Storage teams need a 1U Fibre Channel switch that links servers to disk arrays over fibre and keeps running while it is serviced. Many start with 16 optical ports and buy 16 more later, which must be fitted while the first 16 carry traffic; a screwdriver is allowed for that. Fans and power supplies are replaced from the cold aisle by hand, without tools, in a running switch. A unit offered upside down must not reach its connector.

The switch runs day and night. Air enters at the service end and leaves at the port end, and other equipment may sit directly above and below. It is a premium product: uptime outweighs cost, but tooling must pay at 5,000 a year.

| Item | Target or limit |
|---|---|
| Ports | 32 SFP, two Ethernet and one console RJ45, USB A |
| Height | one rack unit, 44.45 mm |
| Sag on side rails | must not touch the unit below |
| Body width | 440 mm; posts are 450 mm apart and the rack kit needs 5 mm a side |
| Depth over grips, without cords and transceivers | 620 mm |
| Mass with transceivers | 11 kg |
| Power, all ports in use | 220 W |
| Mains | two C14 inlets, 100–240 V; either carries everything |
| Inlet air | 0–40 °C, also with any one fan stopped |
| Air vents | 5 mm across at most, in any direction |
| Release of fan or supply | 20 N a finger at most |
| Pull on a locked fan or supply | holds 50 N |
| Rack kit | M4 threads each side, 73 and 153 mm from either end of the body, 9, 21.7 and 34.4 mm above its base |
| Earth lug | two M4 threads, 15.9 mm apart |

# The design

**What the brief fixes**

1. **Air.** I budget 190 W with all transceivers and allow the air a 12 °C rise. At 40 °C that needs 190 / (1,135 J/m³K × 12) = 14 l/s; the 220 W limit needs 16 l/s.
2. **Current.** 190 W / 12 V = 16 A, which either supply must carry alone.
3. **Height.** A body of 43.7 mm leaves 0.75 mm in the rack unit for sag, so the thin case has to work as a beam.

**Fitting 32 ports and the exhaust into one face**

4. **Two rows of ports.** One row at the cages' 14.25 mm pitch would be 32 × 14.25 = 456 mm, wider than the body. Two stacked 2 × 8 cages take 114.5 mm each.
5. **The second 16 ports are a plug-in module.** Two fixed cages would be simpler, but ports couldn't be added later. The module has its own board, switching chip and heat sink in a tray 129.2 mm wide, with 0.4 mm of play a side.
6. **A sloping, perforated brow.** Ports fill most of the end wall, and a flat vented top would be shut by a unit above. The last 65 mm of the cover drops 5°, which leaves a slot about 5.7 mm high at the front edge. It has about 1,100 hexagons, 4 mm across flats. Four posts hold the brow and back the port wall when transceivers are pushed in.

**Sharing the service end**

7. **Four 40 mm fans at 45.6 mm pitch.** Each gives 24 CFM (11.3 l/s) free. With one stopped at 220 W, three run at 5.4 l/s each, 48% of free flow. With three fitted, the remaining two would need 71% and have little pressure left for the fins.
8. **A supply on each flank.** They are bought 650 W units, 96 × 40 × 220 mm, and run at about a third of their rating at most. Their usual fan guard has slots about 18 mm long, so they are ordered with a perforated one, whose hexagons are 4.3 mm across flats and 4.97 mm corner to corner. The fan row and both supply bays leave about 47 mm, closed by a blank panel, and a 6.5 mm filler.
9. **The fan bays stiffen the case.** Five walls are staked into the floor and the fan cage's roof. The roof has an 8 mm lip and four screws to the cover. Loose guides would locate the fans but add no stiffness.

**Letting go by hand, and only when asked**

10. **Fan latch.** Thumbscrews need no tool but are slow, and a latch on one side would cant the module in its play. One U of 0.6 mm hard stainless 301 carries a barb and a pinch tab on each leg, so the grip that releases also pulls. The barbs reach 0.86 mm into the bay walls. I estimate 6 to 8 N a tab and about 510 MPa in the strip, both to be tested.
11. **Supply latch.** A 15 × 0.8 mm leaf of the same steel lies against the bay wall, with a catch 1.16 mm deep. The thumb pushes its tab toward the handle. A fitted mains plug stands in that stroke, so the cord comes out first.
12. **Keys and stops.** A tab in the cover runs in a rebate along the supply's upper edge and stops an inverted supply at the mouth. A tab in the cage roof stops an inverted fan 13 mm short. Sixteen solid steel pins, 3 mm thick and pressed flush into the floor, stop fans, supplies and port module when they are home. Tabs lanced from the floor would save these parts, but each would leave an opening of 6 × 3.5 mm, through which burning matter could drop onto the unit below.
13. **Port module lever.** Its connector needs more force than a fingertip gives. The lever has 122 mm to the hand and 8.5 mm to the claw, about 14 to 1. A captive screw locks it.

**Getting heat out of three chips**

14. **Sinks.** Two 35 W switching chips and a 15 W processor each get a 96 × 70 mm aluminium 6063 sink with 19 fins, 20 mm high. The 26 mm square pad of 3 W/mK costs 0.0005 / (3 × 0.000676) × 35 = 9 °C on a switching chip.
15. **Springs.** Four a sink, squeezed from 12 to 8 mm, press it on its chip, and a spacer under the board takes the push. With four active coils of 0.7 mm wire each gives 79,000 × 0.7⁴ / (8 × 5.8³ × 4) × 4 = 12 N.
16. **Baffle.** The fins end about 9 mm below the cover, and air would take that gap. A 0.8 mm polycarbonate wall hangs there, with a gate before each sink.

**Making it at 5,000 a year**

- Pan (1.0 mm), cover, fan cage and blank panel (0.8 mm), and module tray (1.0 mm): galvanised steel, turret-punched and folded, because one-off large dies wouldn't pay. Punching leaves burrs, so the edges of pan, cover, fan cage and tray are brushed before folding. Holes keep clear of bends. Pan, cover, tray and filler are powder coated, with contact faces masked.
- Bay walls, guides, posts, carriers, brackets, grilles, filler and lever: progressive dies, mostly 10,000 to 20,000 a year. They need pilot holes and rounded corners.
- Latches: progressive die in hard strip, with bend radii of four thicknesses.
- Fan frames, caps and tabs: moulded in flame-retardant PC-ABS, with draft and even walls.
- Sinks: extruded, sawn and drilled. Film, pads and baffle: steel-rule die.
- Boards: FR4, eight layers for the main and module boards, four for the fan board.
- Bought: supplies, mains cords, fans, port cages, jacks, connectors, chips, gaskets, clinch nuts, standoffs, stop pins and screws.

**Order of assembly**

1. Press standoffs, stop pins and nuts into the pan.
2. Stand the bay walls in the fan cage, set it on the floor and stake them.
3. Add blank panel, filler and posts; screw them and the cage from outside with flush heads. Stick in the insulating film and chip supports.
4. Slide the main board's ports into the wall, screw it down, then fit pads, sinks and springs.
5. Fit the fan board and harness.
6. Set the port module's guides on the floor and screw them from below.
7. Stick on gaskets and baffle, then screw on the cover.
8. Build and push in the fan modules, then the supplies with latch and tab. The port module goes in last, from the port side, with its lever open; then shut the lever and turn in its screw.

**Check against the brief**

| Target | Verdict |
|---|---|
| Ports | met: 16 fixed and 16 in the module, three RJ45, one USB A |
| Later ports, hand service | missed for a switch sold with 16 ports, whose empty module bay still needs a cover; otherwise met in layout, with live swaps to be tested |
| Upside-down units | met for fans and supplies: both stop before their connectors; open for the port module, which meets only the baffle when inverted and needs a firm stop in its bay |
| Height | met: 43.7 mm of 44.45 mm, screws flush |
| Sag | to be tested: estimated 0.7 mm in a 0.75 mm gap |
| Width | met: 439.4 mm of 440 mm, with (450 − 439.4) / 2 = 5.3 mm a side for the rack kit |
| Depth | met: 26.1 + 510.8 + 8.6 = 545.5 mm of 620 mm |
| Mass | met: 9.8 kg of 11 kg, with transceivers |
| Power | 190 W budgeted; to be tested |
| Mains | met: 54 A a supply against 16 A |
| 40 °C, one fan stopped | to be tested |
| Vents | met: at most 4.97 mm corner to corner, in the fan grilles and the supplies' guards; the supplies' cooling with these guards is to be tested at 40 °C |
| Release | to be tested: fan 6–8 N; supply about 4 N plus its preload |
| 50 N pull | strips met: 25 N × 3.6 mm / 0.78 mm³ = 115 MPa at a fan latch's corner, 50 N × 3 mm / 1.6 mm³ = 94 MPa at the supply leaf's root, where full-hard 301 yields at about 965 MPa; screws in plastic and the fan grille's webs behind the latch to be tested |
| Rack kit, earth lug | met: 12 threads a side, two for the lug |
| Tooling cost | not costed; whether the dies and moulds pay at 5,000 a year has to be worked out from toolmakers' prices |

**Weak spots**

The model doesn't have the cover for the empty module bay yet.

- A switch sold with 16 ports has a bay that is open at the port wall. The cover has to lock and seal there as the module does, and hold back the air that would leave through the missing sink's gate instead of cooling the other two chips. How it does so has to be worked out.

- Sag has almost no reserve: the 0.05 mm left is less than a folded case can vary. It has to be worked out with that tolerance before release, and the case made stiffer or lower if the two don't fit the gap.
- No flap closes a stopped fan, so some air returns through it, which the 5.4 l/s a fan leaves out. This loss has to be worked out; if the other three can't make it up, each fan module needs a flap.
- The supply's release tab sits 0.35 mm beside the mains recess, where a wide cord grip would press it. The two cords in the box are therefore ordered with a grip at most 16 mm wide over its first 17 mm, which clears the tab by 0.5 mm. Any other cord has to be checked against the latch.
- The floor has still to be checked against the safety standard, for burning matter that could drop onto the unit below.

design.py (build123d, millimetres) builds the pieces and their assembly, and ends with product, the parts list, where each made piece names the folder of its shop programs. Its other words: bodies: what moves as one, the first standing still; joins: how the copies of a body hold; joints: a tree, each at 0 in the pose drawn; after: joints that move first; stops: copies that meet at the end of a range; followers: pushed along until they touch; cables: drawn only; order: each copy with the way it comes from, and how far; show: about six seconds of the product at work; comes_out: pulls right out; pushed: stays until it is moved on; limbs: a latch, tab or flap that bends as part of its piece; yearly: how many are made in a year; spec: the ratings, loads, sizes and flows of such a product; tools: tool points with their payload. Part 1 of 2:

FILE: design.py
"""1U Fibre Channel switch: supplies and fans toward -y, ports toward +y."""
from math import cos, hypot, radians, sin, tan

from build123d import *


CUT, UPRIGHT = Mode.SUBTRACT, (Align.CENTER, Align.CENTER, Align.MIN)
LEFT, RIGHT, REAR, FRONT, DOWN, UP = (-1, 0, 0), (1, 0, 0), (0, -1, 0), (0, 1, 0), (0, 0, -1), (0, 0, 1)

# Chassis
W, D, H = 439.4, 510.8, 43.7
PAN_T, COVER_T, WALL_T = 1.0, 0.8, 0.8
PAN_X = W / 2 - COVER_T - 0.1                  # outside of the pan's walls
PAN_H, PORT_H = 42, 35.2                       # side walls, port wall
ROOF_Z = H - COVER_T - WALL_T                  # underside of the fan cage's roof
BROW_Y, BROW_ANGLE, HEM_R, HEM_L = D - 65, 5, 0.65, 4
BROW_HEX, BROW_PITCH, BROW_ROWS, BROW_COLUMNS = 4, 4.8, 13, 89
DIP_W, DIP_H, DIP_Y = 84, 1.2, (3, 190)        # dips in the cover, closed at the rear edge
RACK_NUTS = [(y, z) for y in (73, 153, D - 153, D - 73) for z in (9, 21.7, 34.4)]
COVER_SCREWS = [(y, 21.7) for y in (30, D / 2, D - 30)]
EARTH_NUTS = [(y, 21.7) for y in (280, 295.9)]   # bare pad for a two-hole earth lug, M4 at 5/8 inch
POST_X, POST_Y, POST_W, POST_SCREW = (-212, -50, 101, 211), D - 20, (-4, 5), 52   # gussets that hold the brow down and back the port wall
SINK_D, SINK_CONE, M3_CLEAR = 5.4, 120, 3.4    # seat of an M3 wafer-head screw
COLLAR_H = 1.0
STOP_W, STOP_L = 6, 4                          # tabs lanced from the fan cage's roof; the cover's are as long
STOP_D, STOP_H, STOP_SEAT = 3, 4.5, 4.2        # pins pressed into the floor, and their holes
TAB_Y, TAB_L, TAB_H = (19, 48), 6, 0.75        # tabs that locate the fan cage
STAKE_Y, STAKE_STEP, STAKE_W, STAKE_HOLE, STAKE_LAND = (12, 44), 6, 2.4, 2.6, 0.25   # tabs of the fan bays' walls, staked flush in floor and roof
FOOT_W, FOOT_HOLE = 11, 6.5                    # feet of the bay walls
PLAY = 0.4                                     # sliding play a side
SHUT_OFF = 4                                   # lean of moulded faces where the mould's halves shut on each other
BAFFLE_Y, BAFFLE_T, BAFFLE_FLANGE, BAFFLE_Z = 368, 0.8, 14, (10, 15)   # lower edge over the main board, and over the port module
SUPPLY_GASKET, CAGE_GASKET, MODULE_GASKET = (80, 7, 1), (114, 4, 4), (114, 4, 3.7)   # each squeezed 30%
FAN_GASKET, SIDE_GASKET, TRAY_GASKET = (26, 4, 1), (0.6, 5, 29), (126, 4, 2.3)        # likewise

# Port wall
HEX, HEX_PITCH, HEX_RISE = 2.8, 3.8, 3.3       # webs of one thickness
HEX_X, HEX_Z, HEX_LIMITS = 217.1, 4, (3.05, 33.9)   # the lowest row keeps clear of the bend
VENT_FIELDS = [(205, 216, 1, 7), (156, 206, 7, 9), (-53, 195, 0, 0), (76, 130, 1, 9),
               (-61, -48, 1, 9), (-216, -200, 3, 9), (-216, -207, 0, 2)]   # x from, x to, first row, last row
LAMP_X, LAMP_Z, LAMP_D = 194.9, (4.2, 8.55, 12.9), 3
USB_X, USB_W, USB_H = 184.6, 6.2, 14.4
JACK_X, JACK_W, JACK_H = 166.8, 16.6, 13.8
STACK_X, STACK_W, STACK_H = 141.8, 17.2, 27.8
JACK_L, SHIELD_T, PROUD, PORT_GAP = 25, 0.25, 1.5, 0.35
LENS, LENS_PITCH, JACK_LENS, STACK_LENS = (3, 3, 2), 10.8, 11.2, 1.2
SFP_X, SFP_PITCH, SFP_W, SFP_H, SFP_L = 14.2, 14.25, 114.5, 25.6, 57

# Fan bays and modules
CAGE_X, CAGE_HALF, ROOF_L, BAY_L, FILLER_L = -20.3, 94.2, 68, 218, 140
ROOF_LIP = 8                                               # cross beam along the roof's inner edge
FAN_PITCH, DIVIDER_W, DIVIDER_L = 45.6, 3.8, 58
FAN_X = [CAGE_X + (i - 1.5) * FAN_PITCH for i in range(4)]
DIVIDER_X = [CAGE_X + i * FAN_PITCH for i in (-1, 0, 1)]
END_X = 2 * FAN_PITCH - DIVIDER_W / 2 + WALL_T / 2         # middle of an end wall, from the cage's centre
BAY_Z, BAY_H = (PAN_T + ROOF_Z) / 2, ROOF_Z - PAN_T
FAN, FAN_L, FAN_HOLES, THIN = 40, 28, 32, 0.5              # 40 mm fan
FAN_Z = PAN_T + 0.1 + THIN + FAN / 2
FRAME_Y, FRAME_FACE, FRAME_BORE, FRAME_FLOOR = 21, -1, 38.6, 1.8
FAN_Y = FRAME_Y + THIN
PLUG_Y, PLUG_Z, PLUG_W, PLUG_H, PLUG_FLOAT = FAN_Y + FAN_L + 14.5, -10.4, 12, 7, 0.5
BRACKET_T, BRACKET_X, EAR_Y, EAR = 1.0, 11, FAN_Y + FAN_L + THIN, (12.8, 19)   # plug bracket, and the carrier's ears
PILOT_Y, LAMP_SEAT, LAMP_BORE = 4.7, 6.3, 4.4              # floors of the frame's corner holes
COMB, COMB_PITCH, COMB_D = 4.3, 4.85, 37.4                 # honeycomb of the grille
SHELF_L, SHELF_Z = 6, 19.8                                 # the grille's flange, which carries the gasket
SHELF_SEAT = FAN_GASKET[0] + 1.4                           # width of its notch, at the frame's back
FAN_LAMP, FAN_CORNERS = (-FAN_HOLES / 2, FAN_HOLES / 2), ((1, 1), (1, -1), (-1, -1))
FAN_SCREWS = [(x * FAN_HOLES / 2, z * FAN_HOLES / 2) for x, z in FAN_CORNERS]
LEAF_T, LATCH_T, LEAF_R, LEAF_SLOT = 0.6, 0.8, 4, 1        # strip of the fan latch and the supply latch; bend radius in thicknesses
TIP_X, TIP_Y, LEG_ANGLE, LEG_H = 5.7, -18.5, 42, 13        # the legs turn in toward the centre cap
LEG_X, LEG_Y = (FAN_PITCH - DIVIDER_W - LEAF_T) / 2, DIVIDER_W / 2   # the legs are sprung against the bay's walls at its mouth
LEG_LEAN, ROOT_Y = 1.2, FRAME_Y - 3.2                      # they lean in from there, so that the latch's stiff back has play in the bay
ROOT_X = LEG_X - (ROOT_Y - LEG_Y) * tan(radians(LEG_LEAN))
LEG_ROOT, BACK_W, BACK_H, BACK_SEAT = (ROOT_X, ROOT_Y), 32, 10.4, 10   # where a leg leaves its corner; the latch's back is narrowed, and clamped in its middle
BARB_ROOT, BARB_L, BARB_ANGLE, BARB_W, PINCH = 7.4, 3.1, 17.5, 4, 6.6
FAN_WINDOW = (3.6, 8.2)                                    # the barb's seat in the bay wall
GRIP, PEG_S, PEG_Z, PEG_D, PEG_HEAD = (0.8, 18.8), 15, 3.4, 2, (3.4, 1)   # a pinch tab's place along its leg
CAP_W, CAP_H, CAP_L, CAP_T, CAP_R = 10.4, 10.6, 6.1, 1.3, 23
NOSE_Y, NOSE_T = -20, 5.8                                  # end of the frame's post, and the seat of the cap's screw behind it

# Supplies: x from the left edge of the case, z from its middle
SUPPLY_W, SUPPLY_H, SUPPLY_L = 96, 40, 220
SUPPLY_X = (CAGE_X - CAGE_HALF - PLAY - SUPPLY_W, CAGE_X + CAGE_HALF + PLAY)
SUPPLY_Z = PAN_T + SUPPLY_H / 2
BLANK_X = SUPPLY_X[1] + SUPPLY_W + PLAY
KEYWAY, KEY_W = (4.5, 2), 4                                # rebate along the case's upper right edge
GUARD_X, HANDLE_X, INLET_X, INLET_Z, SUPPLY_LAMP = 30, 54.4, 76, 0.4, (5.5, 7.1, -10.3)
GUARD_SCREWS = [(GUARD_X + x * FAN_HOLES / 2, z * FAN_HOLES / 2) for x in (-1, 1) for z in (-1, 1)]
GUARD_PITCH = 5.2                                          # honeycomb of the guard, with the fan grille's cells
CARD_W, CARD_L, CARD_Z = 61, 11, -9.6
LATCH_X, LATCH_H, LATCH_ROOT, LATCH_SCREWS, LATCH_SWING = 93.75, 15, 55, (59, 67), 2.9
CATCH_X, CRANK = SUPPLY_W + PLAY - LATCH_T / 2, (50, 34)   # the leaf is cranked out, and sprung against the bay's wall
CATCH_ROOT, CATCH_L, CATCH_ANGLE, CATCH_W = 11, 5.2, 13, 7
SUPPLY_WINDOW = (5, 12)                                    # the catch's seat in the bay wall
THUMB_X, THUMB_Y, THUMB_W, THUMB_H, THUMB_L, THUMB_SLOT = 87, -8.2, (-2.5, 5.5), 20, 11, 1.1
THUMB_WINDOW, THUMB_WINDOW_H = (-1.2, 0.7), 7.5
THUMB_DEPTH, LEDGE_X, LEDGE_Y = THUMB_L - 1.5, (-1.1, -0.5), -1.7   # the leaf's slot, and the ledge that its barb catches
HOOK_ROOT, HOOK_L, HOOK_ANGLE, HOOK_W = 2.2, 5.4, 5.5, 4.5   # that barb, from the leaf's tip

# Port module: x from its middle, y from the port wall's face
MODULE_X, MODULE_BAY, MODULE_L = -130.3, 130, 185
TRAY_Z, TRAY_T, TRAY_SIDE, FACE_W, FACE_TOP = 2.6, 1.0, 13, 127.6, 34.8
RIB_X, RIB_Y, RIB_W, RIB_H = 28, (D - 172, D - 58), 4, 1.3   # the tray floats 0.3 over them once it is plugged
CHEEK_L, TRAY_GASKET_Y = 14, -49                           # tall ends of the tray's sides and of the guides
GUIDE_L, GUIDE_SCREWS = 180, (-65, 0, 65)
GUIDE_Y = D - 3 - GUIDE_L / 2
PIVOT, LEVER_T, LEVER_Z, LEVER_SWING = (58.3, -11), 1.2, 1.25, 65
CLAW_L, CLAW_R, HUB_R, CLAW_WINDOW = 8.5, 2.8, 6, (-4.2, 2.85)
HEEL = ((6.2, 6.2), (9, 6.2), (9, 8.7))                    # from the pivot, with the lever open: it stops the module with the claw at its window
TAIL_L, TAIL_W, TAIL_STOP = 30, 5, 27                      # tail that stops the open lever
LOCK, LOCK_TRAVEL = (-72.3, 7.9), 3.2                      # captive screw on the lever's ear

# Boards and heat sinks
BOARD_Z, MAIN_T, CARD_T = 5, 2.0, 1.6
MAIN_TOP, MODULE_Z = BOARD_Z + MAIN_T, TRAY_Z + 3
MAIN_X, MAIN_Y, NOTCH_X, NOTCH_Y = 212, (SUPPLY_L + 3, D - 2.5), -52, D - MODULE_L - 5
MAIN_OUTLINE = [(-MAIN_X, MAIN_Y[0]), (MAIN_X, MAIN_Y[0]), (MAIN_X, MAIN_Y[1]), (NOTCH_X, MAIN_Y[1]), (NOTCH_X, NOTCH_Y), (-MAIN_X, NOTCH_Y)]
MAIN_SCREWS = [(x, 245) for x in (-206, -120, -20, 80, 165)] + [(-175, 310), (-85, 310), (60, 310), (-44, 350), (206, 300), (206, 400),
               (-46.5, D - 61), (80, D - 14), (122, D - 14), (206, D - 30), (176, D - 36)]
FAN_BOARD = (CAGE_X - 80, PLUG_Y + 3, CAGE_X + 80, PLUG_Y + 57)
FAN_BOARD_SCREWS = [(CAGE_X + x, PLUG_Y + y) for x, y in ((-FAN_PITCH, 12), (FAN_PITCH, 12), (-60, 50), (60, 50))]
MODULE_BOARD = (-61, -MODULE_L + 2, 61, -2.5)
MODULE_SCREWS = [(x, y) for x in (-55, 55) for y in (-76, -174)]
SUPPLY_SOCKETS, FAN_SOCKETS = [(x + SUPPLY_W / 2, MAIN_Y[0]) for x in SUPPLY_X], [(x, PLUG_Y + 2.5) for x in FAN_X]
MODULE_SOCKET, MODULE_PLUG = (MODULE_X, D - MODULE_L - 4), (0, 1.5 - MODULE_L)
PLUG_BODY, PLUG_NOSE = (60, 14, 14), (54, 10, 10)          # the port module's plug
HARNESS = ((CAGE_X, PLUG_Y + 48), (CAGE_X - 25, 235))
SWITCH_AT, CPU_AT, MODULE_CHIP = (5, 405), (108, 405), (0, -105)
SWITCH_CHIP, CPU_CHIP, CHIP_H, PAD, PAD_T = 37.5, 27, 3, 26, 0.5
COOLER_W, COOLER_L, COOLER_BASE, FIN_T, FIN_H, FIN_PITCH, FINS = 96, 70, 3.5, 1.2, 20, 4, 19
COOLER_HOLES, COOLER_BORE = [(x, y) for x in (-43, 43) for y in (-28, 28)], 5
SPRING_D, SPRING_WIRE, SPRING_L, SPRING_FREE = 6.5, 0.7, 8, 12
FILM_T, SUPPORT = 0.25, 20

MODULE_TOP, COOLER_UP = MODULE_Z + CARD_T, CHIP_H + PAD_T
CHIPS = [(*SWITCH_AT, MAIN_TOP), (*CPU_AT, MAIN_TOP), (MODULE_X + MODULE_CHIP[0], D + MODULE_CHIP[1], MODULE_TOP)]
COOLER_SCREWS = [(x + dx, y + dy, z) for x, y, z in CHIPS for dx, dy in COOLER_HOLES]
MAIN_HOLES = MAIN_SCREWS + [p[:2] for p in COOLER_SCREWS[:8]]
MODULE_HOLES = MODULE_SCREWS + [(MODULE_CHIP[0] + x, MODULE_CHIP[1] + y) for x, y in COOLER_HOLES]
CAGE_SCREWS = [(CAGE_X + s * (CAGE_HALF - FOOT_HOLE), y) for s in (-1, 1) for y in (86, 148, 210)]
FILLER_SCREWS = [(y, BAY_Z) for y in (9, FILLER_L - 9)]
BLANK_SCREWS = [(BLANK_X + FOOT_HOLE, y) for y in (22, 116, 210)]
BLANK_SIDE, BLANK_TOP = FILLER_SCREWS[0], (195, 7.5)        # screws in the blank's right and upper flange
FLOOR_SCREWS = (CAGE_SCREWS + BLANK_SCREWS + [(x, POST_Y + FOOT_HOLE) for x in POST_X]
                + [(MODULE_X + s * (MODULE_BAY / 2 + FOOT_HOLE), GUIDE_Y + y) for s in (-1, 1) for y in GUIDE_SCREWS])
ROOF_SCREWS = [(CAGE_X + x, ROOF_L - 8) for x in (-84, -FAN_PITCH / 2, FAN_PITCH / 2, 84)]   # tie the cover to the fan cage, against sag
BROW = Location((0, BROW_Y, H - COVER_T / 2), (-BROW_ANGLE, 0, 0))   # the brow's middle plane
TOP_SCREWS = [Pos(x, y, H) for x, y in ROOF_SCREWS + [BLANK_TOP]] + [BROW * Pos(x, POST_SCREW, COVER_T / 2) for x in POST_X]
DIVIDER_LEGS = [(-(DIVIDER_W - WALL_T) / 2, 0, STAKE_Y[:1]), ((DIVIDER_W - WALL_T) / 2, STAKE_STEP, STAKE_Y[1:])]   # x, stagger of its tabs, and those staked
STAKES = ([(x + dx, y + dy) for x in DIVIDER_X for dx, dy, _ in DIVIDER_LEGS for y in STAKE_Y]
          + [(CAGE_X + s * END_X, y) for s in (-1, 1) for y in STAKE_Y])
FAN_KEYS = [(x, FAN_Y + FAN_L + 2) for x in FAN_X]          # tabs in the roof, which the bracket of an inverted fan meets
SUPPLY_KEYS = [(x + SUPPLY_W - KEYWAY[0] / 2, 8) for x in SUPPLY_X]
FLOOR_STOPS = ([(x + dx, PLUG_Y + STOP_D / 2) for x in FAN_X for dx in (-8.5, 8.5)] + [(MODULE_X + dx, D - MODULE_L - STOP_D / 2) for dx in (-45, -15, 15, 45)]
               + [(x + SUPPLY_W / 2 + dx, SUPPLY_L + STOP_D / 2) for x in SUPPLY_X for dx in (-38, 38)])


# Features

def view(axis, place=0):
    """The sketch plane across an axis; its coordinates are the other two, in order."""
    return {"x": Plane.YZ.offset(place), "y": Plane.XZ.offset(-place), "z": Plane.XY.offset(place)}[axis]


def at(point, way=UP):
    """The place of a piece whose own z axis points this way."""
    return Plane(point, z_dir=way).location


def turned(point, about, angle):
    return Vector(*about) + (Vector(*point) - Vector(*about)).rotate(Axis.Z, angle)


def span(middle, width):
    return middle - width / 2, middle + width / 2


def prism(axis, shape, reach, mode=Mode.ADD, taper=0):
    """Extrudes a sketch along an axis, from reach[0] to reach[1]."""
    way = Vector([axis == a for a in "xyz"]) * (1 if reach[1] > reach[0] else -1)
    faces = [f if f.normal_at().dot(way) > 0 else -f for f in (view(axis, reach[0]).location * shape).faces()]
    extrude(faces, abs(reach[1] - reach[0]), taper=taper, mode=mode)


def polygon(points):
    return Face(Wire.make_polygon(points))


def rect(u, v, r=0):
    with BuildSketch(mode=Mode.PRIVATE) as sketch, Locations((sum(u) / 2, sum(v) / 2)):
        size = abs(u[1] - u[0]), abs(v[1] - v[0])
        RectangleRounded(*size, r) if r else Rectangle(*size)
    return sketch.sketch


def circles(points, d):
    with BuildSketch(mode=Mode.PRIVATE) as sketch, Locations(*points):
        Circle(d / 2)
    return sketch.sketch


def hexagon(u, v, across, turn=30, limits=(-D, D)):
    corners = [Vector(across / 2 / cos(radians(30)), 0).rotate(Axis.Z, turn + 60 * k) for k in range(6)]
    return Wire.make_polygon([(u + c.X, min(max(v + c.Y, limits[0]), limits[1])) for c in corners])


def honeycomb(pitch):
    """The cells before a fan, about its axis."""
    rise = pitch * cos(radians(30))
    cells = [((i + (row + 1) % 2 / 2) * pitch, row * rise) for row in range(-4, 5) for i in range(-5, 5)]
    with BuildSketch(mode=Mode.PRIVATE) as comb:
        add([Face(hexagon(x, z, COMB)) for x, z in cells if hypot(x, z) < COMB_D / 2])
        Circle(COMB_D / 2, mode=Mode.INTERSECT)
    return comb.sketch


def block(x, y, z, mode=Mode.ADD):
    prism("z", rect(x, y), z, mode)


def strip(axis, points, reach, t, r=None):
    """Sheet of thickness t, bent at an inner radius r; points give its middle line, seen along the axis."""
    with BuildLine(mode=Mode.PRIVATE) as middle:
        FilletPolyline(points, radius=(r or t) + t / 2)
    sides = (middle.wire().offset_2d(t / 2, side=side) for side in (Side.LEFT, Side.RIGHT))
    prism(axis, Face(next(sides)) + Face(next(sides)), reach)


def hairpin(legs, t, r):
    """Section of sheet folded back on itself about the origin; the upper and lower leg run toward -x."""
    with BuildSketch(mode=Mode.PRIVATE) as section:
        Circle(r + t)
        Circle(r, mode=CUT)
        split(bisect_by=Plane.YZ)
        add(rect((-legs[0], 0), (r, r + t)))
        add(rect((-legs[1], 0), (-r - t, -r)))
    return section.sketch


def tongue(x, root, length, angle, width, t, lean=0):
    """A barb in a leaf that runs along y, or leans from it: freed by a U-shaped slot, and bent toward +x by angle."""
    heel, tip = turned((x, root + 1), (x, root), lean), turned((x, root - length), (x, root), lean + angle)
    prism("z", Location((x, root), lean) * rect(span(0, 2 * t), (-length - LEAF_SLOT, 0.8)), span(0, width + 2 * LEAF_SLOT), CUT)
    strip("z", [(heel.X, heel.Y), (x, root), (tip.X, tip.Y)], span(0, width), t, LEAF_R * t)


def collars(places, t):
    """Drawn collars with a bore of 3, for M3; each place lies on the face that the collar rises from."""
    with Locations(*places):
        Cylinder((3 + t) / 2, COLLAR_H, align=UPRIGHT)
        Cylinder(1.5, 2 * (COLLAR_H + t), mode=CUT)


def countersinks(places, t):
    with Locations(*places):
        CounterSinkHole(M3_CLEAR / 2, SINK_D / 2, t, SINK_CONE)


def stake_seat(t):
    return STAKE_HOLE + 2 * (t - STAKE_LAND)


def stake_holes(z, way, t):
    with Locations(*[at((x, y, z), way) for x, y in STAKES]):
        CounterSinkHole(STAKE_HOLE / 2, stake_seat(t) / 2, t, 90)


def lances(places, w, t):
    """Tabs cut on three sides and turned up; each place is a root on the sheet's far face, with the opening toward its +y."""
    with Locations(*places):
        Box(w, STOP_L, t, align=(Align.CENTER, Align.MIN, Align.MIN), mode=CUT)
        Box(w, t, STOP_L + t / 2, align=UPRIGHT)


def emboss(x, y, h, under, over):
    """A flat top of x by y, pressed h out of the sheet between z = under and z = over, with walls at 45 degrees."""
    root = rect((x[0] - abs(h), x[1] + abs(h)), (y[0] - abs(h), y[1] + abs(h)), 1.5 + abs(h))
    prism("z", root, (over, over + h), taper=45)
    prism("z", root, (under, under + h), CUT, taper=45)


def funnel(u, v, mouth, depth, lead):
    """A socket's cavity along y, with a lead-in at its mouth."""
    way = 1 if depth > 0 else -1
    prism("y", rect(u, v), (mouth, mouth + depth), CUT)
    prism("y", rect((u[0] - lead, u[1] + lead), (v[0] - lead, v[1] + lead)), (mouth, mouth + way * lead), CUT, taper=45)


# Chassis

def vent_centres():
    grid = [(HEX_X - (i + row % 2 / 2) * HEX_PITCH, row) for row in range(10) for i in range(115)]
    return [(x, HEX_Z + row * HEX_RISE) for x, row in grid if any(a <= x <= b and first <= row <= last for a, b, first, last in VENT_FIELDS)]

def make_pan():
    side, floor, inner, end = PAN_X - PAN_T / 2, PAN_T / 2, PAN_X - 3, D - 2.5
    with BuildPart() as pan:
        strip("y", [(-side, PAN_H), (-side, floor), (side, floor), (side, PAN_H)], (0, end), PAN_T)
        prism("x", polygon([(BROW_Y, PAN_H), (end, PORT_H - 0.3), (end, H), (BROW_Y, H)]), (-W, W), CUT)
        for s, edge in zip((-1, 1), span(MODULE_X, MODULE_BAY)):   # port wall
            strip("x", [(end - 1, floor), (D - floor, floor), (D - floor, PORT_H)], (s * inner, edge), PAN_T)
            block((s * inner, s * PAN_X), (D - PAN_T, D), (2.5, PORT_H))
        prism("x", circles(RACK_NUTS, 5.4), (-W, W), CUT)
        prism("x", circles(EARTH_NUTS, 5.4), (-W, 0), CUT)
        collars([at((s * (PAN_X - PAN_T), y, z), (-s, 0, 0)) for s in (-1, 1) for y, z in COVER_SCREWS], PAN_T)
        prism("z", circles(MAIN_HOLES + FAN_BOARD_SCREWS, 4.2), (0, PAN_T), CUT)
        prism("z", circles(FLOOR_STOPS, STOP_SEAT), (0, PAN_T), CUT)
        countersinks([at((x, y, 0), DOWN) for x, y in FLOOR_SCREWS] + [at((-PAN_X, y, z), LEFT) for y, z in FILLER_SCREWS]
                     + [at((PAN_X, *BLANK_SIDE), RIGHT)], PAN_T)
        stake_holes(0, DOWN, PAN_T)
        for s in (-1, 1):
            for y in TAB_Y:
                block(span(CAGE_X + s * (CAGE_HALF - WALL_T / 2), WALL_T + 0.2), span(y, TAB_L + 0.2), (0, PAN_T), CUT)
        for x in (-RIB_X, RIB_X):
            emboss(span(MODULE_X + x, RIB_W), RIB_Y, RIB_H, 0, PAN_T)
        with BuildSketch(mode=Mode.PRIVATE) as ports:
            for x, w, h in ((USB_X, USB_W, USB_H), (JACK_X, JACK_W, JACK_H), (STACK_X, STACK_W, H), (SFP_X, SFP_W, SFP_H)):
                add(rect(span(x, w + 2 * PORT_GAP), (MAIN_TOP - PORT_GAP, MAIN_TOP + h + PORT_GAP)))
            add(circles([(LAMP_X, MAIN_TOP + z) for z in LAMP_Z], LAMP_D + 0.3))
            add(circles([(MODULE_X + LOCK[0], LOCK[1])], 4.2))
        vents = [Face(hexagon(x, z, HEX, limits=HEX_LIMITS)) for x, z in vent_centres()]
        prism("y", Compound(ports.faces() + vents), (D - PAN_T, D), CUT)
    return pan.part


def make_cover():
    side, top, half, fold = W / 2 - COVER_T / 2, H - COVER_T / 2, W / 2 - 2 * COVER_T, HEM_R + COVER_T / 2
    length = (D - BROW_Y - HEM_R - COVER_T) / cos(radians(BROW_ANGLE))
    root, nose = ((BROW * Pos(0, y, z)).position for y, z in ((2, 0), (length, -fold)))
    cells = [((i - (BROW_COLUMNS - 1 - row % 2) / 2) * BROW_PITCH, 6 + row * BROW_PITCH * cos(radians(30)))
             for row in range(BROW_ROWS) for i in range(BROW_COLUMNS - row % 2)]
    holes = [hexagon(u, v, BROW_HEX) for u, v in cells if min(hypot(u - x, v - POST_SCREW) for x in POST_X) > 6.5]
    with BuildPart() as cover:
        strip("y", [(-side, 2), (-side, top), (side, top), (side, 2)], (0, D), COVER_T)
        prism("x", polygon([(BROW_Y - 2, H), (BROW_Y - 2, PAN_H), (D, PORT_H + 1), (D, H)]), (-W, W), CUT)
        strip("x", [(BROW_Y - 3, top), (BROW_Y, top), (root.Y, root.Z)], (-half, half), COVER_T)
        prism("x", Location((nose.Y, nose.Z), -BROW_ANGLE) * hairpin((1, HEM_L), COVER_T, HEM_R), (-half, half))
        for x in SUPPLY_X:
            emboss(span(x + SUPPLY_W / 2, DIP_W), DIP_Y, -DIP_H, H, H - COVER_T)
        lances([Pos(x, y, H) * Rot(X=180) * Rot(Z=-90) for x, y in SUPPLY_KEYS], KEY_W, COVER_T)
        prism("x", circles(RACK_NUTS, 5), (-W, W), CUT)
        prism("x", circles(EARTH_NUTS, 5), (-W, 0), CUT)
        extrude(BROW * Pos(Z=-COVER_T / 2) * Face(rect((-half, half), (2, length - 1)).wire(), holes), COVER_T, dir=BROW.z_axis.direction, clean=False)
        countersinks([at((s * W / 2, y, z), (s, 0, 0)) for s in (-1, 1) for y, z in COVER_SCREWS] + TOP_SCREWS, COVER_T)
    return cover.part


def post_thread():
    """The underside of a post's top flange, at its screw."""
    return BROW * Pos(0, POST_SCREW, -COVER_T / 2 - WALL_T) * Rot(X=180)


def make_brow_post():
    """A gusset between floor and brow, whose front edge backs the port wall."""
    web, foot, head = POST_W[1] - WALL_T / 2, PAN_T + WALL_T / 2, -(COVER_T + WALL_T) / 2
    with BuildPart(mode=Mode.PRIVATE) as flange:
        strip("y", [(web, -5), (web, head), (POST_W[0], head)], span(POST_SCREW, 11), WALL_T)
    with BuildPart() as post:
        block(span(web, WALL_T), (POST_Y, D - PAN_T - 0.1), (3.5, PORT_H - 0.5))
        strip("y", [(web, 4), (web, foot), (POST_W[0], foot)], (POST_Y, POST_Y + 2 * FOOT_HOLE), WALL_T)
        add(BROW * flange.part)
        collars([at((0, POST_Y + FOOT_HOLE, PAN_T + WALL_T)), post_thread()], WALL_T)
    return post.part


def make_fan_cage():
    side, top, foot = CAGE_HALF - WALL_T / 2, ROOF_Z + WALL_T / 2, PAN_T + WALL_T / 2
    with BuildPart() as cage:
        strip("y", [(CAGE_X - side, PAN_T), (CAGE_X - side, top), (CAGE_X + side, top), (CAGE_X + side, PAN_T)], (0, BAY_L), WALL_T)
        block((-W, W), (ROOF_L, BAY_L), (ROOF_Z - 1.3, H), CUT)
        block((-W, W), (ROOF_L + 5, BAY_L), (0, 3.2), CUT)
        for s in (-1, 1):
            x = CAGE_X + s * side
            strip("y", [(x, 4), (x, foot), (CAGE_X + s * (CAGE_HALF - FOOT_W), foot)], (ROOF_L + 10, BAY_L), WALL_T)
            for y in TAB_Y:
                block(span(x, WALL_T), span(y, TAB_L), (PAN_T - TAB_H, PAN_T))
        strip("x", [(ROOF_L - 1, top), (ROOF_L + 2, top), (ROOF_L + 2, top - ROOF_LIP)], span(CAGE_X, 2 * (CAGE_HALF - 6)), WALL_T)
        stake_holes(ROOF_Z + WALL_T, UP, WALL_T)
        lances([Pos(x, y, ROOF_Z + WALL_T) * Rot(X=180) for x, y in FAN_KEYS], STOP_W, WALL_T)
        block(span(CAGE_X - side, WALL_T), SUPPLY_WINDOW, span(SUPPLY_Z, CATCH_W + 3), CUT)
        collars([at((x, y, PAN_T + WALL_T)) for x, y in CAGE_SCREWS] + [at((x, y, ROOF_Z), DOWN) for x, y in ROOF_SCREWS], WALL_T)
    return cage.part


def bay_wall_details(walls, staked):
    """The barb's window, and tabs on both edges: plain, or spread into the countersinks of floor and roof."""
    edge, w, flare = BAY_H / 2, STAKE_W / 2, WALL_T - STAKE_LAND
    head = [(w, edge + STAKE_LAND), (w + flare, edge + WALL_T)] if staked else [(w, edge + WALL_T + flare ** 2 / STAKE_W)]
    for x, step, spread in walls:
        for y in STAKE_Y:
            half = head if y in spread else [(w, edge + WALL_T)]
            right = [(u, -v) for u, v in half[::-1]] + half
            prism("x", Pos(y + step) * polygon(right + [(-u, -v) for u, v in right]), span(x, WALL_T))
        block(span(x, WALL_T), FAN_WINDOW, span(0, BARB_W + 3), CUT)


def make_divider(staked=True):
    r = DIVIDER_W / 2
    with BuildPart() as divider:
        prism("z", Location((0, r), -90) * hairpin((DIVIDER_L - r,) * 2, WALL_T, r - WALL_T), span(0, BAY_H))
        bay_wall_details(DIVIDER_LEGS, staked)
    return divider.part


def make_end_wall(staked=True):
    with BuildPart() as wall:
        strip("z", [(0, DIVIDER_L), (0, WALL_T / 2), (CAGE_HALF - WALL_T - 0.1 - END_X, WALL_T / 2)], span(0, BAY_H), WALL_T)
        bay_wall_details([(0, 0, STAKE_Y)], staked)
    return wall.part


def make_blank_panel():
    left, right, face, top = BLANK_X + WALL_T / 2, PAN_X - PAN_T - 0.1 - WALL_T / 2, WALL_T / 2, H - COVER_T - WALL_T / 2
    between = (left + 2.5, right - 2.5)
    with BuildPart() as blank:
        strip("z", [(left, BAY_L), (left, face), (right, face), (right, 15)], (3, top - 1.7), WALL_T)
        strip("x", [(face, PAN_T + 0.1), (face, top), (13, top)], between, WALL_T)
        strip("y", [(left, 4), (left, PAN_T + WALL_T / 2), (BLANK_X + FOOT_W, PAN_T + WALL_T / 2)], (16, BAY_L), WALL_T)
        block(span(left, WALL_T), SUPPLY_WINDOW, span(SUPPLY_Z, CATCH_W + 3), CUT)
        collars([at((x, y, PAN_T + WALL_T)) for x, y in BLANK_SCREWS]
                + [at((right - WALL_T / 2, *BLANK_SIDE), LEFT), at((*BLANK_TOP, top - WALL_T / 2), DOWN)], WALL_T)
    return blank.part


def make_filler_wall():
    wall, back, ends = SUPPLY_X[0] - PLAY - WALL_T / 2, PAN_T - PAN_X + WALL_T / 2, (WALL_T / 2, FILLER_L - WALL_T / 2)
    with BuildPart() as filler:
        strip("z", [(back, 15), (back, ends[0]), (wall, ends[0]), (wall, ends[1]), (back, ends[1]), (back, FILLER_L - 15)], (2, PAN_H - 0.3), WALL_T)
        collars([at((back + WALL_T / 2, y, z), RIGHT) for y, z in FILLER_SCREWS], WALL_T)
    return filler.part


def make_module_guide():
    """Its tall ends close the sides of the bay, and the front one backs the port wall."""
    web, foot, lip, end = WALL_T / 2, PAN_T + WALL_T / 2, TRAY_SIDE + PLAY + WALL_T / 2, D - PAN_T - 0.1 - GUIDE_Y
    with BuildPart() as guide:
        strip("y", [(FOOT_W, foot), (web, foot), (web, lip), (-3.5, lip)], span(0, GUIDE_L), WALL_T)
        for s in (-1, 1):
            block((-FOOT_W, FOOT_W), (s * (end - CHEEK_L - 1.5), s * end), (lip - 2, H), CUT)
            block((0, WALL_T), (s * (end - CHEEK_L), s * end), (3.5, FACE_TOP))
        block((0, 5.2), [D + PIVOT[1] + y - GUIDE_Y for y in CLAW_WINDOW], (0, 3.4), CUT)
        collars([at((FOOT_HOLE, y, PAN_T + WALL_T)) for y in GUIDE_SCREWS], WALL_T)
    return guide.part


def main_outline(rear):
    with BuildSketch(mode=Mode.PRIVATE) as outline:
        add(polygon([(x, max(y, rear)) for x, y in MAIN_OUTLINE]))
        for x in POST_X:
            add(rect((x + POST_W[0] - 1, x + POST_W[1] + 1), (POST_Y - 2, D)), mode=CUT)
    return outline.sketch


def make_insulator():
    with BuildPart() as film:
        prism("z", main_outline(SUPPLY_L + STOP_D + 0.5), (0, FILM_T))
        prism("z", circles(MAIN_HOLES, 5), (0, FILM_T), CUT)
        for x, y in (SWITCH_AT, CPU_AT):
            block(span(x, SUPPORT + 2), span(y, SUPPORT + 2), (0, FILM_T), CUT)
    return film.part


def make_air_baffle():
    """A wall that hangs from the cover by its flange, with a gate before the fins of each heat sink."""
    top, half, wall = H - COVER_T - BAFFLE_T / 2, PAN_X - PAN_T - PLAY, span(0, BAFFLE_T)
    with BuildPart() as baffle:
        strip("x", [(-BAFFLE_FLANGE, top), (0, top), (0, BAFFLE_Z[0])], (-half, half), BAFFLE_T, 2 * BAFFLE_T)
        block((-half, NOTCH_X), wall, (0, BAFFLE_Z[1]), CUT)
        for x, _, z in CHIPS:
            block(span(x, FINS * FIN_PITCH), wall, (0, z + COOLER_UP + COOLER_BASE + FIN_H + PLAY), CUT)
    return baffle.part


# Fan module: origin on the fan's axis, in the chassis' rear face

def make_fan_frame():
    half, groove = FAN / 2, FRAME_Y - FRAME_FLOOR
    stop = turned((on_leg(1) * Pos(GRIP[0])).position, LEG_ROOT, -PINCH)   # where a pinched tab meets the post's neck
    with BuildSketch() as pads:
        for s in (-1, 1):
            add(rect((s * 11.3, s * FAN), span(0, 18.8), 1.5))
    with BuildSketch() as mouth:
        RectangleRounded(FAN - 3.2, FAN - 3.2, 1)
        add(pads.sketch, mode=CUT)
    with BuildSketch() as bore:
        Circle(FRAME_BORE / 2)
        Rectangle(FAN, 35.2, mode=Mode.INTERSECT)
        add(pads.sketch, mode=CUT)
    with BuildPart() as frame:
        prism("y", rect((-half, half), (-half, half), 1.5), (FRAME_Y, FRAME_FACE), taper=0.6)
        prism("y", mouth.sketch, (FRAME_FACE, 3.5), CUT, taper=0.6)
        prism("y", bore.sketch, (FRAME_FACE, FRAME_Y), CUT, taper=0.6)
        prism("y", rect((-FAN, FAN), span(0, 15.2)), (FRAME_FACE, groove - FRAME_FLOOR), CUT, taper=0.6)
        post = ((FRAME_Y - LEAF_T, 17, 5.3), (4, 16.8, 5.1), (stop.Y + 0.5, stop.X - 0.02, 4.9), (NOSE_Y, stop.X - 0.07, 4.85))
        loft([view("y", y).location * rect((-x, x), (-z, z)).face() for y, x, z in post], ruled=True)
        add(make_post_core(), mode=CUT)
        for s in (-1, 1):   # room for the latch's back and corners
            block((s * BACK_SEAT / 2, s * FAN), (groove, FRAME_Y), span(0, BACK_H + 0.4), CUT)
            block((s * (BACK_W / 2 - 0.2), s * FAN), (groove, FRAME_Y), span(0, LEG_H + 0.6), CUT)
            block((s * 18.6, s * FAN), (groove - FRAME_FLOOR, groove), span(0, LEG_H + 0.6), CUT)
        add(make_shelf_core(), mode=CUT)
        prism("y", circles([(0, 0)], 2.5), (NOSE_Y, FRAME_Y), CUT)
        prism("y", circles(FAN_SCREWS, 2.5), (FRAME_Y, PILOT_Y), CUT, taper=0.6)
        prism("y", circles([FAN_LAMP], LAMP_D + 0.2), (FRAME_Y, 0), CUT)
        prism("y", circles([FAN_LAMP], LAMP_BORE), (FRAME_Y, LAMP_SEAT), CUT, taper=0.6)
    return frame.part


def make_post_core():
    hollow = ((FRAME_Y, 15, 3.7), (4.6, 14.8, 3.5), (NOSE_Y + NOSE_T, 2.1, 3.3))
    with BuildPart(mode=Mode.PRIVATE) as core:
        loft([view("y", y).location * rect((-x, x), (-z, z)).face() for y, x, z in hollow], ruled=True)
    return core.part


def make_shelf_core():
    """The notch for the grille's flange; its ends lean."""
    with BuildPart(mode=Mode.PRIVATE) as core:
        prism("y", rect(span(0, SHELF_SEAT), (0, FAN / 2 + 2)), (FRAME_Y, FRAME_Y - SHELF_L), taper=SHUT_OFF)
        prism("y", rect((-FAN, FAN), (SHELF_Z - 2 * THIN, FAN)), (FRAME_Y, FRAME_Y - SHELF_L), Mode.INTERSECT, taper=0.6)
    return core.part


def make_centre_cap():
    with BuildSketch() as barrel:
        Rectangle(CAP_W, 2 * CAP_H)
        for s in (-1, 1):
            add(circles([(0, s * (CAP_R - CAP_H / 2))], 2 * CAP_R), mode=Mode.INTERSECT)
        fillet(barrel.vertices(), 1)
    with BuildPart() as cap:
        prism("z", barrel.sketch, (0, CAP_L), taper=1)
        fillet(cap.edges().group_by(Axis.Z)[-1], 0.7)
        prism("z", rect(span(0, CAP_W - 2.8), span(0, CAP_H - 3.4), 0.8), (0, CAP_L - CAP_T), CUT, taper=1)
        Cone(2.4, 2.5, CAP_L - CAP_T, align=UPRIGHT)
        prism("z", circles([(0, 0)], 1.8), (0, CAP_L - CAP_T), CUT)
    return cap.part


def on_leg(side):
    """The outer face of the latch's right (1) or left (-1) leg: x runs along it from its tip, z outward."""
    along, out = (Vector(side * sin(radians(a)), cos(radians(a))) for a in (LEG_ANGLE, LEG_ANGLE + 90))
    return Plane(Vector(side * TIP_X, TIP_Y) + out * LEAF_T / 2, x_dir=along, z_dir=out).location

def make_fan_latch():
    """A U whose back lies on the grille. Each barb is in line with its leg's root, so that a pull turns it into its window."""
    lean, slope = tan(radians(LEG_LEAN)), tan(radians(LEG_ANGLE))
    leg = lambda y: (LEG_X - (y - LEG_Y) * lean, y)
    back, knee = FRAME_Y - LEAF_T / 2, TIP_Y + (leg(TIP_Y)[0] - TIP_X) / (slope + lean)
    tip = (on_leg(1) * Pos(GRIP[0] + 1.5, 0, -LEAF_T / 2)).position
    with BuildPart() as latch:
        strip("z", [(0, back), leg(back), leg(knee), (tip.X, tip.Y)], span(0, LEG_H), LEAF_T, LEAF_R * LEAF_T)
        for s in (-1, 1):
            block((0, BACK_W / 2), span(back, LEAF_T), (s * BACK_H / 2, s * LEG_H), CUT)
        tongue(*leg(BARB_ROOT), BARB_L, BARB_ANGLE, BARB_W, LEAF_T, LEG_LEAN)
        with Locations(*[on_leg(1) * Pos(PEG_S, y) for y in (-PEG_Z, PEG_Z)]):
            Cylinder(PEG_D / 2 + 0.05, 4 * LEAF_T, mode=CUT)
        mirror(about=Plane.YZ)
    return latch.part


def make_pinch_tab(staked=True):
    pegs, (head_d, head_h) = [(PEG_S, -PEG_Z), (PEG_S, PEG_Z)], PEG_HEAD
    with BuildPart() as dish:
        prism("z", rect((GRIP[0] + 2.4, GRIP[1] - 2.2), span(0, 11), 3), (6, 1.4), taper=12)
        fillet(dish.edges().group_by(Axis.Z)[0], 1.2)
    with BuildPart() as tab:
        prism("z", rect(GRIP, span(0, 14), 2), (0, 6), taper=1.5)
        prism("y", polygon([(0, 5.8), (GRIP[1] + 1, 2.2), (GRIP[1] + 1, 8), (0, 8)]), (-8, 8), CUT)
        fillet(tab.faces().sort_by(Axis.Z)[-1].edges(), 1.5)
        add(dish.part, mode=CUT)
        prism("z", circles(pegs, PEG_D), (0, -LEAF_T - (head_h if staked else head_h * (head_d / PEG_D) ** 2)))
        if staked:
            prism("z", circles(pegs, head_d), (-LEAF_T, -LEAF_T - head_h))
    return tab.part


def make_fan_grille():
    """It stands on the carrier's floor; the latch joins it to the bay's walls, and the gasket on its flange to the roof."""
    middle, shelf = FRAME_Y + THIN / 2, SHELF_Z - THIN / 2
    with BuildSketch() as comb:
        add(honeycomb(COMB_PITCH))
        add(rect(span(0, FAN), (shelf - 2, FAN)), mode=CUT)
    with BuildPart() as grille:
        prism("y", rect(span(0, FAN), span(0, FAN), 1.5), (FRAME_Y, FAN_Y))
        block(span(0, FAN_GASKET[0] + 1.6), (FRAME_Y, FAN_Y), (shelf - 1.1, FAN), CUT)
        strip("x", [(middle, shelf - 1.5), (middle, shelf), (FAN_Y - SHELF_L, shelf)], span(0, FAN_GASKET[0]), THIN)
        prism("y", comb.sketch, (FRAME_Y, FAN_Y), CUT)
        prism("y", circles(FAN_SCREWS, 3.2), (FRAME_Y, FAN_Y), CUT)
        prism("y", circles([FAN_LAMP], LAMP_BORE), (FRAME_Y, FAN_Y), CUT)
    return grille.part


def make_fan_carrier():
    side, floor, ear = FAN / 2 + 0.1 + THIN / 2, -(FAN + THIN) / 2, EAR_Y - THIN / 2
    with BuildPart() as carrier:
        strip("y", [(-side, FAN / 2), (-side, floor), (side, floor), (side, FAN / 2)], (0, ear - 1.5), THIN)
        block((-FAN, FAN), (0, FRAME_Y), span(0, 15), CUT)
        for s, up in FAN_CORNERS:
            strip("z", [(s * side, ear - 2), (s * side, ear), (s * EAR[0], ear)], [up * z for z in EAR], THIN)
        prism("y", circles(FAN_SCREWS, 3.2), span(ear, THIN), CUT)
    return carrier.part


def make_plug_bracket():
    """A hat under the two lower fan screws; it carries the floating plug, and meets the stops in the floor."""
    foot, back = EAR_Y + BRACKET_T / 2, PLUG_Y - BRACKET_T / 2
    half = [(EAR[1], foot), (BRACKET_X, foot), (BRACKET_X, back)]
    with BuildPart() as bracket:
        strip("z", half + [(-x, y) for x, y in half[::-1]], (-EAR[1] - 0.5, PLUG_Z + PLUG_H), BRACKET_T)
        block((-FAN, FAN), (EAR_Y, foot + 3), (-EAR[0], 0), CUT)
        prism("y", circles(FAN_SCREWS[1:], 3.2), span(foot, BRACKET_T), CUT)
        block(span(0, PLUG_W + 2 * PLUG_FLOAT), span(back, BRACKET_T), span(PLUG_Z, PLUG_H + 2 * PLUG_FLOAT), CUT)
    return bracket.part


def make_fan():
    back = FAN_Y + FAN_L
    with BuildPart() as fan:
        prism("y", rect(span(0, FAN), span(0, FAN), 2), (FAN_Y, back))
        chamfer(fan.edges().group_by(Axis.Y)[-1], 0.4)
        prism("y", circles([(0, 0)], 38), (FAN_Y, back), CUT)
        prism("y", circles(FAN_SCREWS + [FAN_LAMP], 3.4), (FAN_Y, back), CUT)
        prism("y", circles([(0, 0)], 19), (back - 6, back))
        for angle in (20, 110):
            prism("y", Rot(Z=angle) * rect(span(0, 38.6), span(0, 1.2)), (back - 5, back - 0.5))
        prism("y", circles([(0, 0)], 8), (FAN_Y + 6, back))
    return fan.part


def impeller(length):
    """Hub and five blades along z, from z = 0."""
    with BuildPart(mode=Mode.PRIVATE) as blade:
        prism("x", Location((0, length / 2), 55) * rect(span(0, length), span(0, 1)), (6, 19))
        Cylinder(18.4, 2 * length, mode=Mode.INTERSECT)
    with BuildPart(mode=Mode.PRIVATE) as wheel:
        prism("z", circles([(0, 0)], 19), (0, length))
        with PolarLocations(0, 5):
            add(blade.part)
    return wheel.part


def make_fan_rotor():
    with BuildPart() as rotor:
        add(impeller(20))
        prism("z", circles([(0, 0)], 8.1), (4.2, 20), CUT)
    return rotor.part


def make_fan_plug():
    with BuildPart() as plug:
        block(span(0, PLUG_W), (-6, 0), span(0, PLUG_H))
        block(span(0, PLUG_W + 4), (0, 1.5), span(0, PLUG_H + 2))
        for s in (-1, 1):
            prism("z", polygon([(s * PLUG_W / 2, -BRACKET_T), (s * (PLUG_W / 2 + 1.3), -BRACKET_T), (s * PLUG_W / 2, -5.5)]), span(0, 4))
        block(span(0, 10), (1.5, 10), span(0, 5))
        chamfer(plug.edges().group_by(Axis.Y)[-1], 0.8)
    return plug.part


def make_fan_socket():
    middle = FAN_Z + PLUG_Z - BOARD_Z - CARD_T
    with BuildPart() as socket:
        block(span(0, 15), (0, 14), (0, 2 * middle))
        funnel(span(0, 10.2), span(middle, 5.2), 0, 8.5, 1.2)
    return socket.part


# Supply: a sealed unit, with the switch maker's latch

def make_supply():
    half, leaf = SUPPLY_H / 2, LATCH_X - LATCH_T / 2
    with BuildPart() as case:
        prism("y", rect((0, SUPPLY_W), (-half, half), 1), (0, SUPPLY_L))
        prism("y", rect(span(GUARD_X, 39), span(0, 39.6), 3), (0, -0.8))
        block(span(INLET_X, 23), (-0.8, 0), (INLET_Z + 15.6, half))
        block((SUPPLY_W - KEYWAY[0], SUPPLY_W), (0, SUPPLY_L), (half - KEYWAY[1], half), CUT)
        prism("x", polygon([(SUPPLY_L - 3, half), (SUPPLY_L, half - 1), (SUPPLY_L, half)]), (0, SUPPLY_W), CUT)   # lead-in under the gasket
        for x, drop in ((1.6, 0), (10, 0), (51, 0), (94.4, KEYWAY[1])):   # corner reliefs of the folded case
            for z in (1.4 - half, half - 1.4 - drop):
                block(span(x, 1.4), (-1, 2), span(z, 1.2), CUT)
        prism("y", Pos(GUARD_X, 0) * honeycomb(GUARD_PITCH), (-1, 1), CUT)
        prism("y", rect(span(GUARD_X, 38), span(0, 38), 8), (1, 20), CUT)
        prism("y", circles(GUARD_SCREWS, 5.8), (-1, 0.6), CUT)
        prism("y", circles([(SUPPLY_LAMP[0], z) for z in SUPPLY_LAMP[1:]], 4.6), (0, 4), CUT)
        block(span(INLET_X, 20), (0, 18), span(INLET_Z, 27.4), CUT)
        block((leaf, SUPPLY_W), (0, LATCH_SCREWS[1] + 6), span(0, LATCH_H + 1), CUT)
        block((turned((CATCH_X - LATCH_T / 2, 0), (LATCH_X, LATCH_ROOT), -LATCH_SWING).X, SUPPLY_W), (0, LATCH_ROOT), span(0, LATCH_H + 1), CUT)
        prism("x", circles([(y, 0) for y in LATCH_SCREWS], 2), (leaf, leaf - 6), CUT)
    return case.part


def make_supply_fan():
    with BuildPart() as fan:
        prism("y", rect(span(0, 38), span(0, 38), 8), (1, 20))
        prism("y", circles([(0, 0)], 37), (1, 18), CUT)
        add(at((0, 2, 0), FRONT) * impeller(16))
    return fan.part


def make_supply_inlet():
    w, h = 16.3, 24.25   # IEC 60320 C14
    with BuildPart() as inlet:
        prism("y", rect(span(0, 24), span(0, 30.5), 0.8), (0, -2.5))
        block(span(0, 20), (0, 18), span(0, 27.4))
        with BuildSketch(mode=Mode.PRIVATE) as recess:
            Rectangle(w, h)
            chamfer(recess.vertices().group_by(Axis.X)[-1], 4.5)
            fillet(recess.vertices().group_by(Axis.X)[0], 2)
        prism("y", recess.sketch, (-2.5, 14.5), CUT)
    return inlet.part


def make_inlet_pin(length):
    with BuildPart() as pin:
        block(span(0, 4), (-length, 0), span(0, 2))
        chamfer(pin.edges().group_by(Axis.Y)[0], 0.6)
    return pin.part


def make_supply_handle():
    with BuildPart() as handle:
        with BuildLine(Plane.YZ) as path:
            FilletPolyline((0, -15), (-21, -15), (-21, 15), (0, 15), radius=6)
        with BuildSketch(Plane((0, 0, -15), z_dir=REAR)):
            Circle(3.2)
        sweep(path=path.line)
    return handle.part


def make_supply_card():
    with BuildPart() as card:
        block(span(0, CARD_W), (0, CARD_L), span(0, CARD_T))
        chamfer(card.edges().group_by(Axis.Y)[-1], 0.5)
    return card.part


def make_supply_socket():
    middle = SUPPLY_Z + CARD_Z - MAIN_TOP
    with BuildPart() as socket:
        block(span(0, CARD_W + 8), (0, 14), (0, 2 * middle))
        funnel(span(0, CARD_W + 0.6), span(middle, CARD_T + 0.6), 0, 9, 1.8)   # its sprung contacts take up 0.3 either way
    return socket.part


def make_supply_latch():
    knee, tip, r = THUMB_Y + 3.7, THUMB_Y - THUMB_DEPTH, LEAF_R * LATCH_T
    root = tip + HOOK_ROOT
    hook = turned((THUMB_X, root + HOOK_L), (THUMB_X, root), HOOK_ANGLE)     # barb that keeps the release tab on
    with BuildPart() as latch:
        strip("z", [(LATCH_X, LATCH_SCREWS[1] + 5), (LATCH_X, CRANK[0]), (CATCH_X, CRANK[1]), (CATCH_X, knee), (THUMB_X, knee), (THUMB_X, tip)],
              span(0, LATCH_H), LATCH_T, r)
        tongue(CATCH_X, CATCH_ROOT, CATCH_L, CATCH_ANGLE, CATCH_W, LATCH_T)
        block(span(THUMB_X, 1), (root - 0.6, root + HOOK_L + LEAF_SLOT), span(0, HOOK_W + 2 * LEAF_SLOT), CUT)
        strip("z", [(THUMB_X, tip + 1), (THUMB_X, root), (hook.X, hook.Y)], span(0, HOOK_W), LATCH_T, r)
        prism("x", circles([(y, 0) for y in LATCH_SCREWS], 2.2), span(LATCH_X, LATCH_T), CUT)
    return latch.part


def make_release_tab():
    """x = 0 is the middle of the leaf, y = 0 the tab's inner end."""
    with BuildPart() as tab:
        prism("y", rect(THUMB_W, span(0, THUMB_H), 1.5), (0, -THUMB_L), taper=0.6)
        fillet(tab.edges().group_by(Axis.Y)[0], 0.8)
        prism("y", rect(span(0, THUMB_SLOT), span(0, LATCH_H + 0.3)), (0, -THUMB_DEPTH), CUT, taper=0.55)
        prism("y", rect(THUMB_WINDOW, span(0, THUMB_WINDOW_H)), (-THUMB_L, -THUMB_DEPTH), CUT, taper=SHUT_OFF)
        add(make_barb_core(), mode=CUT)
        prism("y", rect((2, 3.9), span(0, 16.6)), (0, 1.7 - THUMB_L), CUT, taper=0.6)
    return tab.part


def make_barb_core():
    """The barb's room, from the window to the ledge; it leans on the three sides that run into the slot."""
    lean = (THUMB_L + LEDGE_Y) * tan(radians(SHUT_OFF))
    room = ((-THUMB_L, (THUMB_WINDOW[0], LEDGE_X[1] + lean), THUMB_WINDOW_H), (LEDGE_Y, LEDGE_X, THUMB_WINDOW_H - 2 * lean))
    with BuildPart(mode=Mode.PRIVATE) as core:
        loft([view("y", y).location * rect(x, span(0, h)).face() for y, x, h in room], ruled=True)
    return core.part


# Port module

def make_module_tray():
    side, floor, face = MODULE_BAY / 2 - PLAY - TRAY_T / 2, TRAY_Z + TRAY_T / 2, -TRAY_T / 2
    ports = MODULE_TOP + SFP_H / 2
    with BuildPart() as tray:
        strip("y", [(-side, TRAY_SIDE), (-side, floor), (side, floor), (side, TRAY_SIDE)], (-MODULE_L, -2.5), TRAY_T)
        prism("x", polygon([(-MODULE_L, TRAY_SIDE - 2), (5 - MODULE_L, TRAY_SIDE), (-MODULE_L, TRAY_SIDE)]), span(0, MODULE_BAY), CUT)   # lead-in
        for s in (-1, 1):
            block(span(s * side, TRAY_T), (-CHEEK_L, -2.5), (TRAY_SIDE, FACE_TOP))
        strip("x", [(-4, floor), (face, floor), (face, FACE_TOP)], (2.5 - side, side - 2.5), TRAY_T)
        block(span(0, FACE_W), (-TRAY_T, 0), (TRAY_Z + 2.5, FACE_TOP))
        block(span(0, SFP_W + 2 * PORT_GAP), (-TRAY_T, 0), span(ports, SFP_H + 2 * PORT_GAP), CUT)
        prism("y", Compound([Face(hexagon(x, ports + k * HEX_PITCH, HEX, 0)) for x in (-60.5, 60.5) for k in range(-3, 4)]), (-TRAY_T, 0), CUT)
        prism("z", circles(MODULE_HOLES + [PIVOT], 4.2), (TRAY_Z, TRAY_Z + TRAY_T), CUT)
        collars([at((*lever_stop(), TRAY_Z), DOWN)], TRAY_T)
    return tray.part


def lever_stop():
    """The plain collar that the open lever's tail meets."""
    return tuple(turned((PIVOT[0] - (TAIL_W + 3 + TRAY_T) / 2, PIVOT[1] - TAIL_STOP), PIVOT, -LEVER_SWING))[:2]
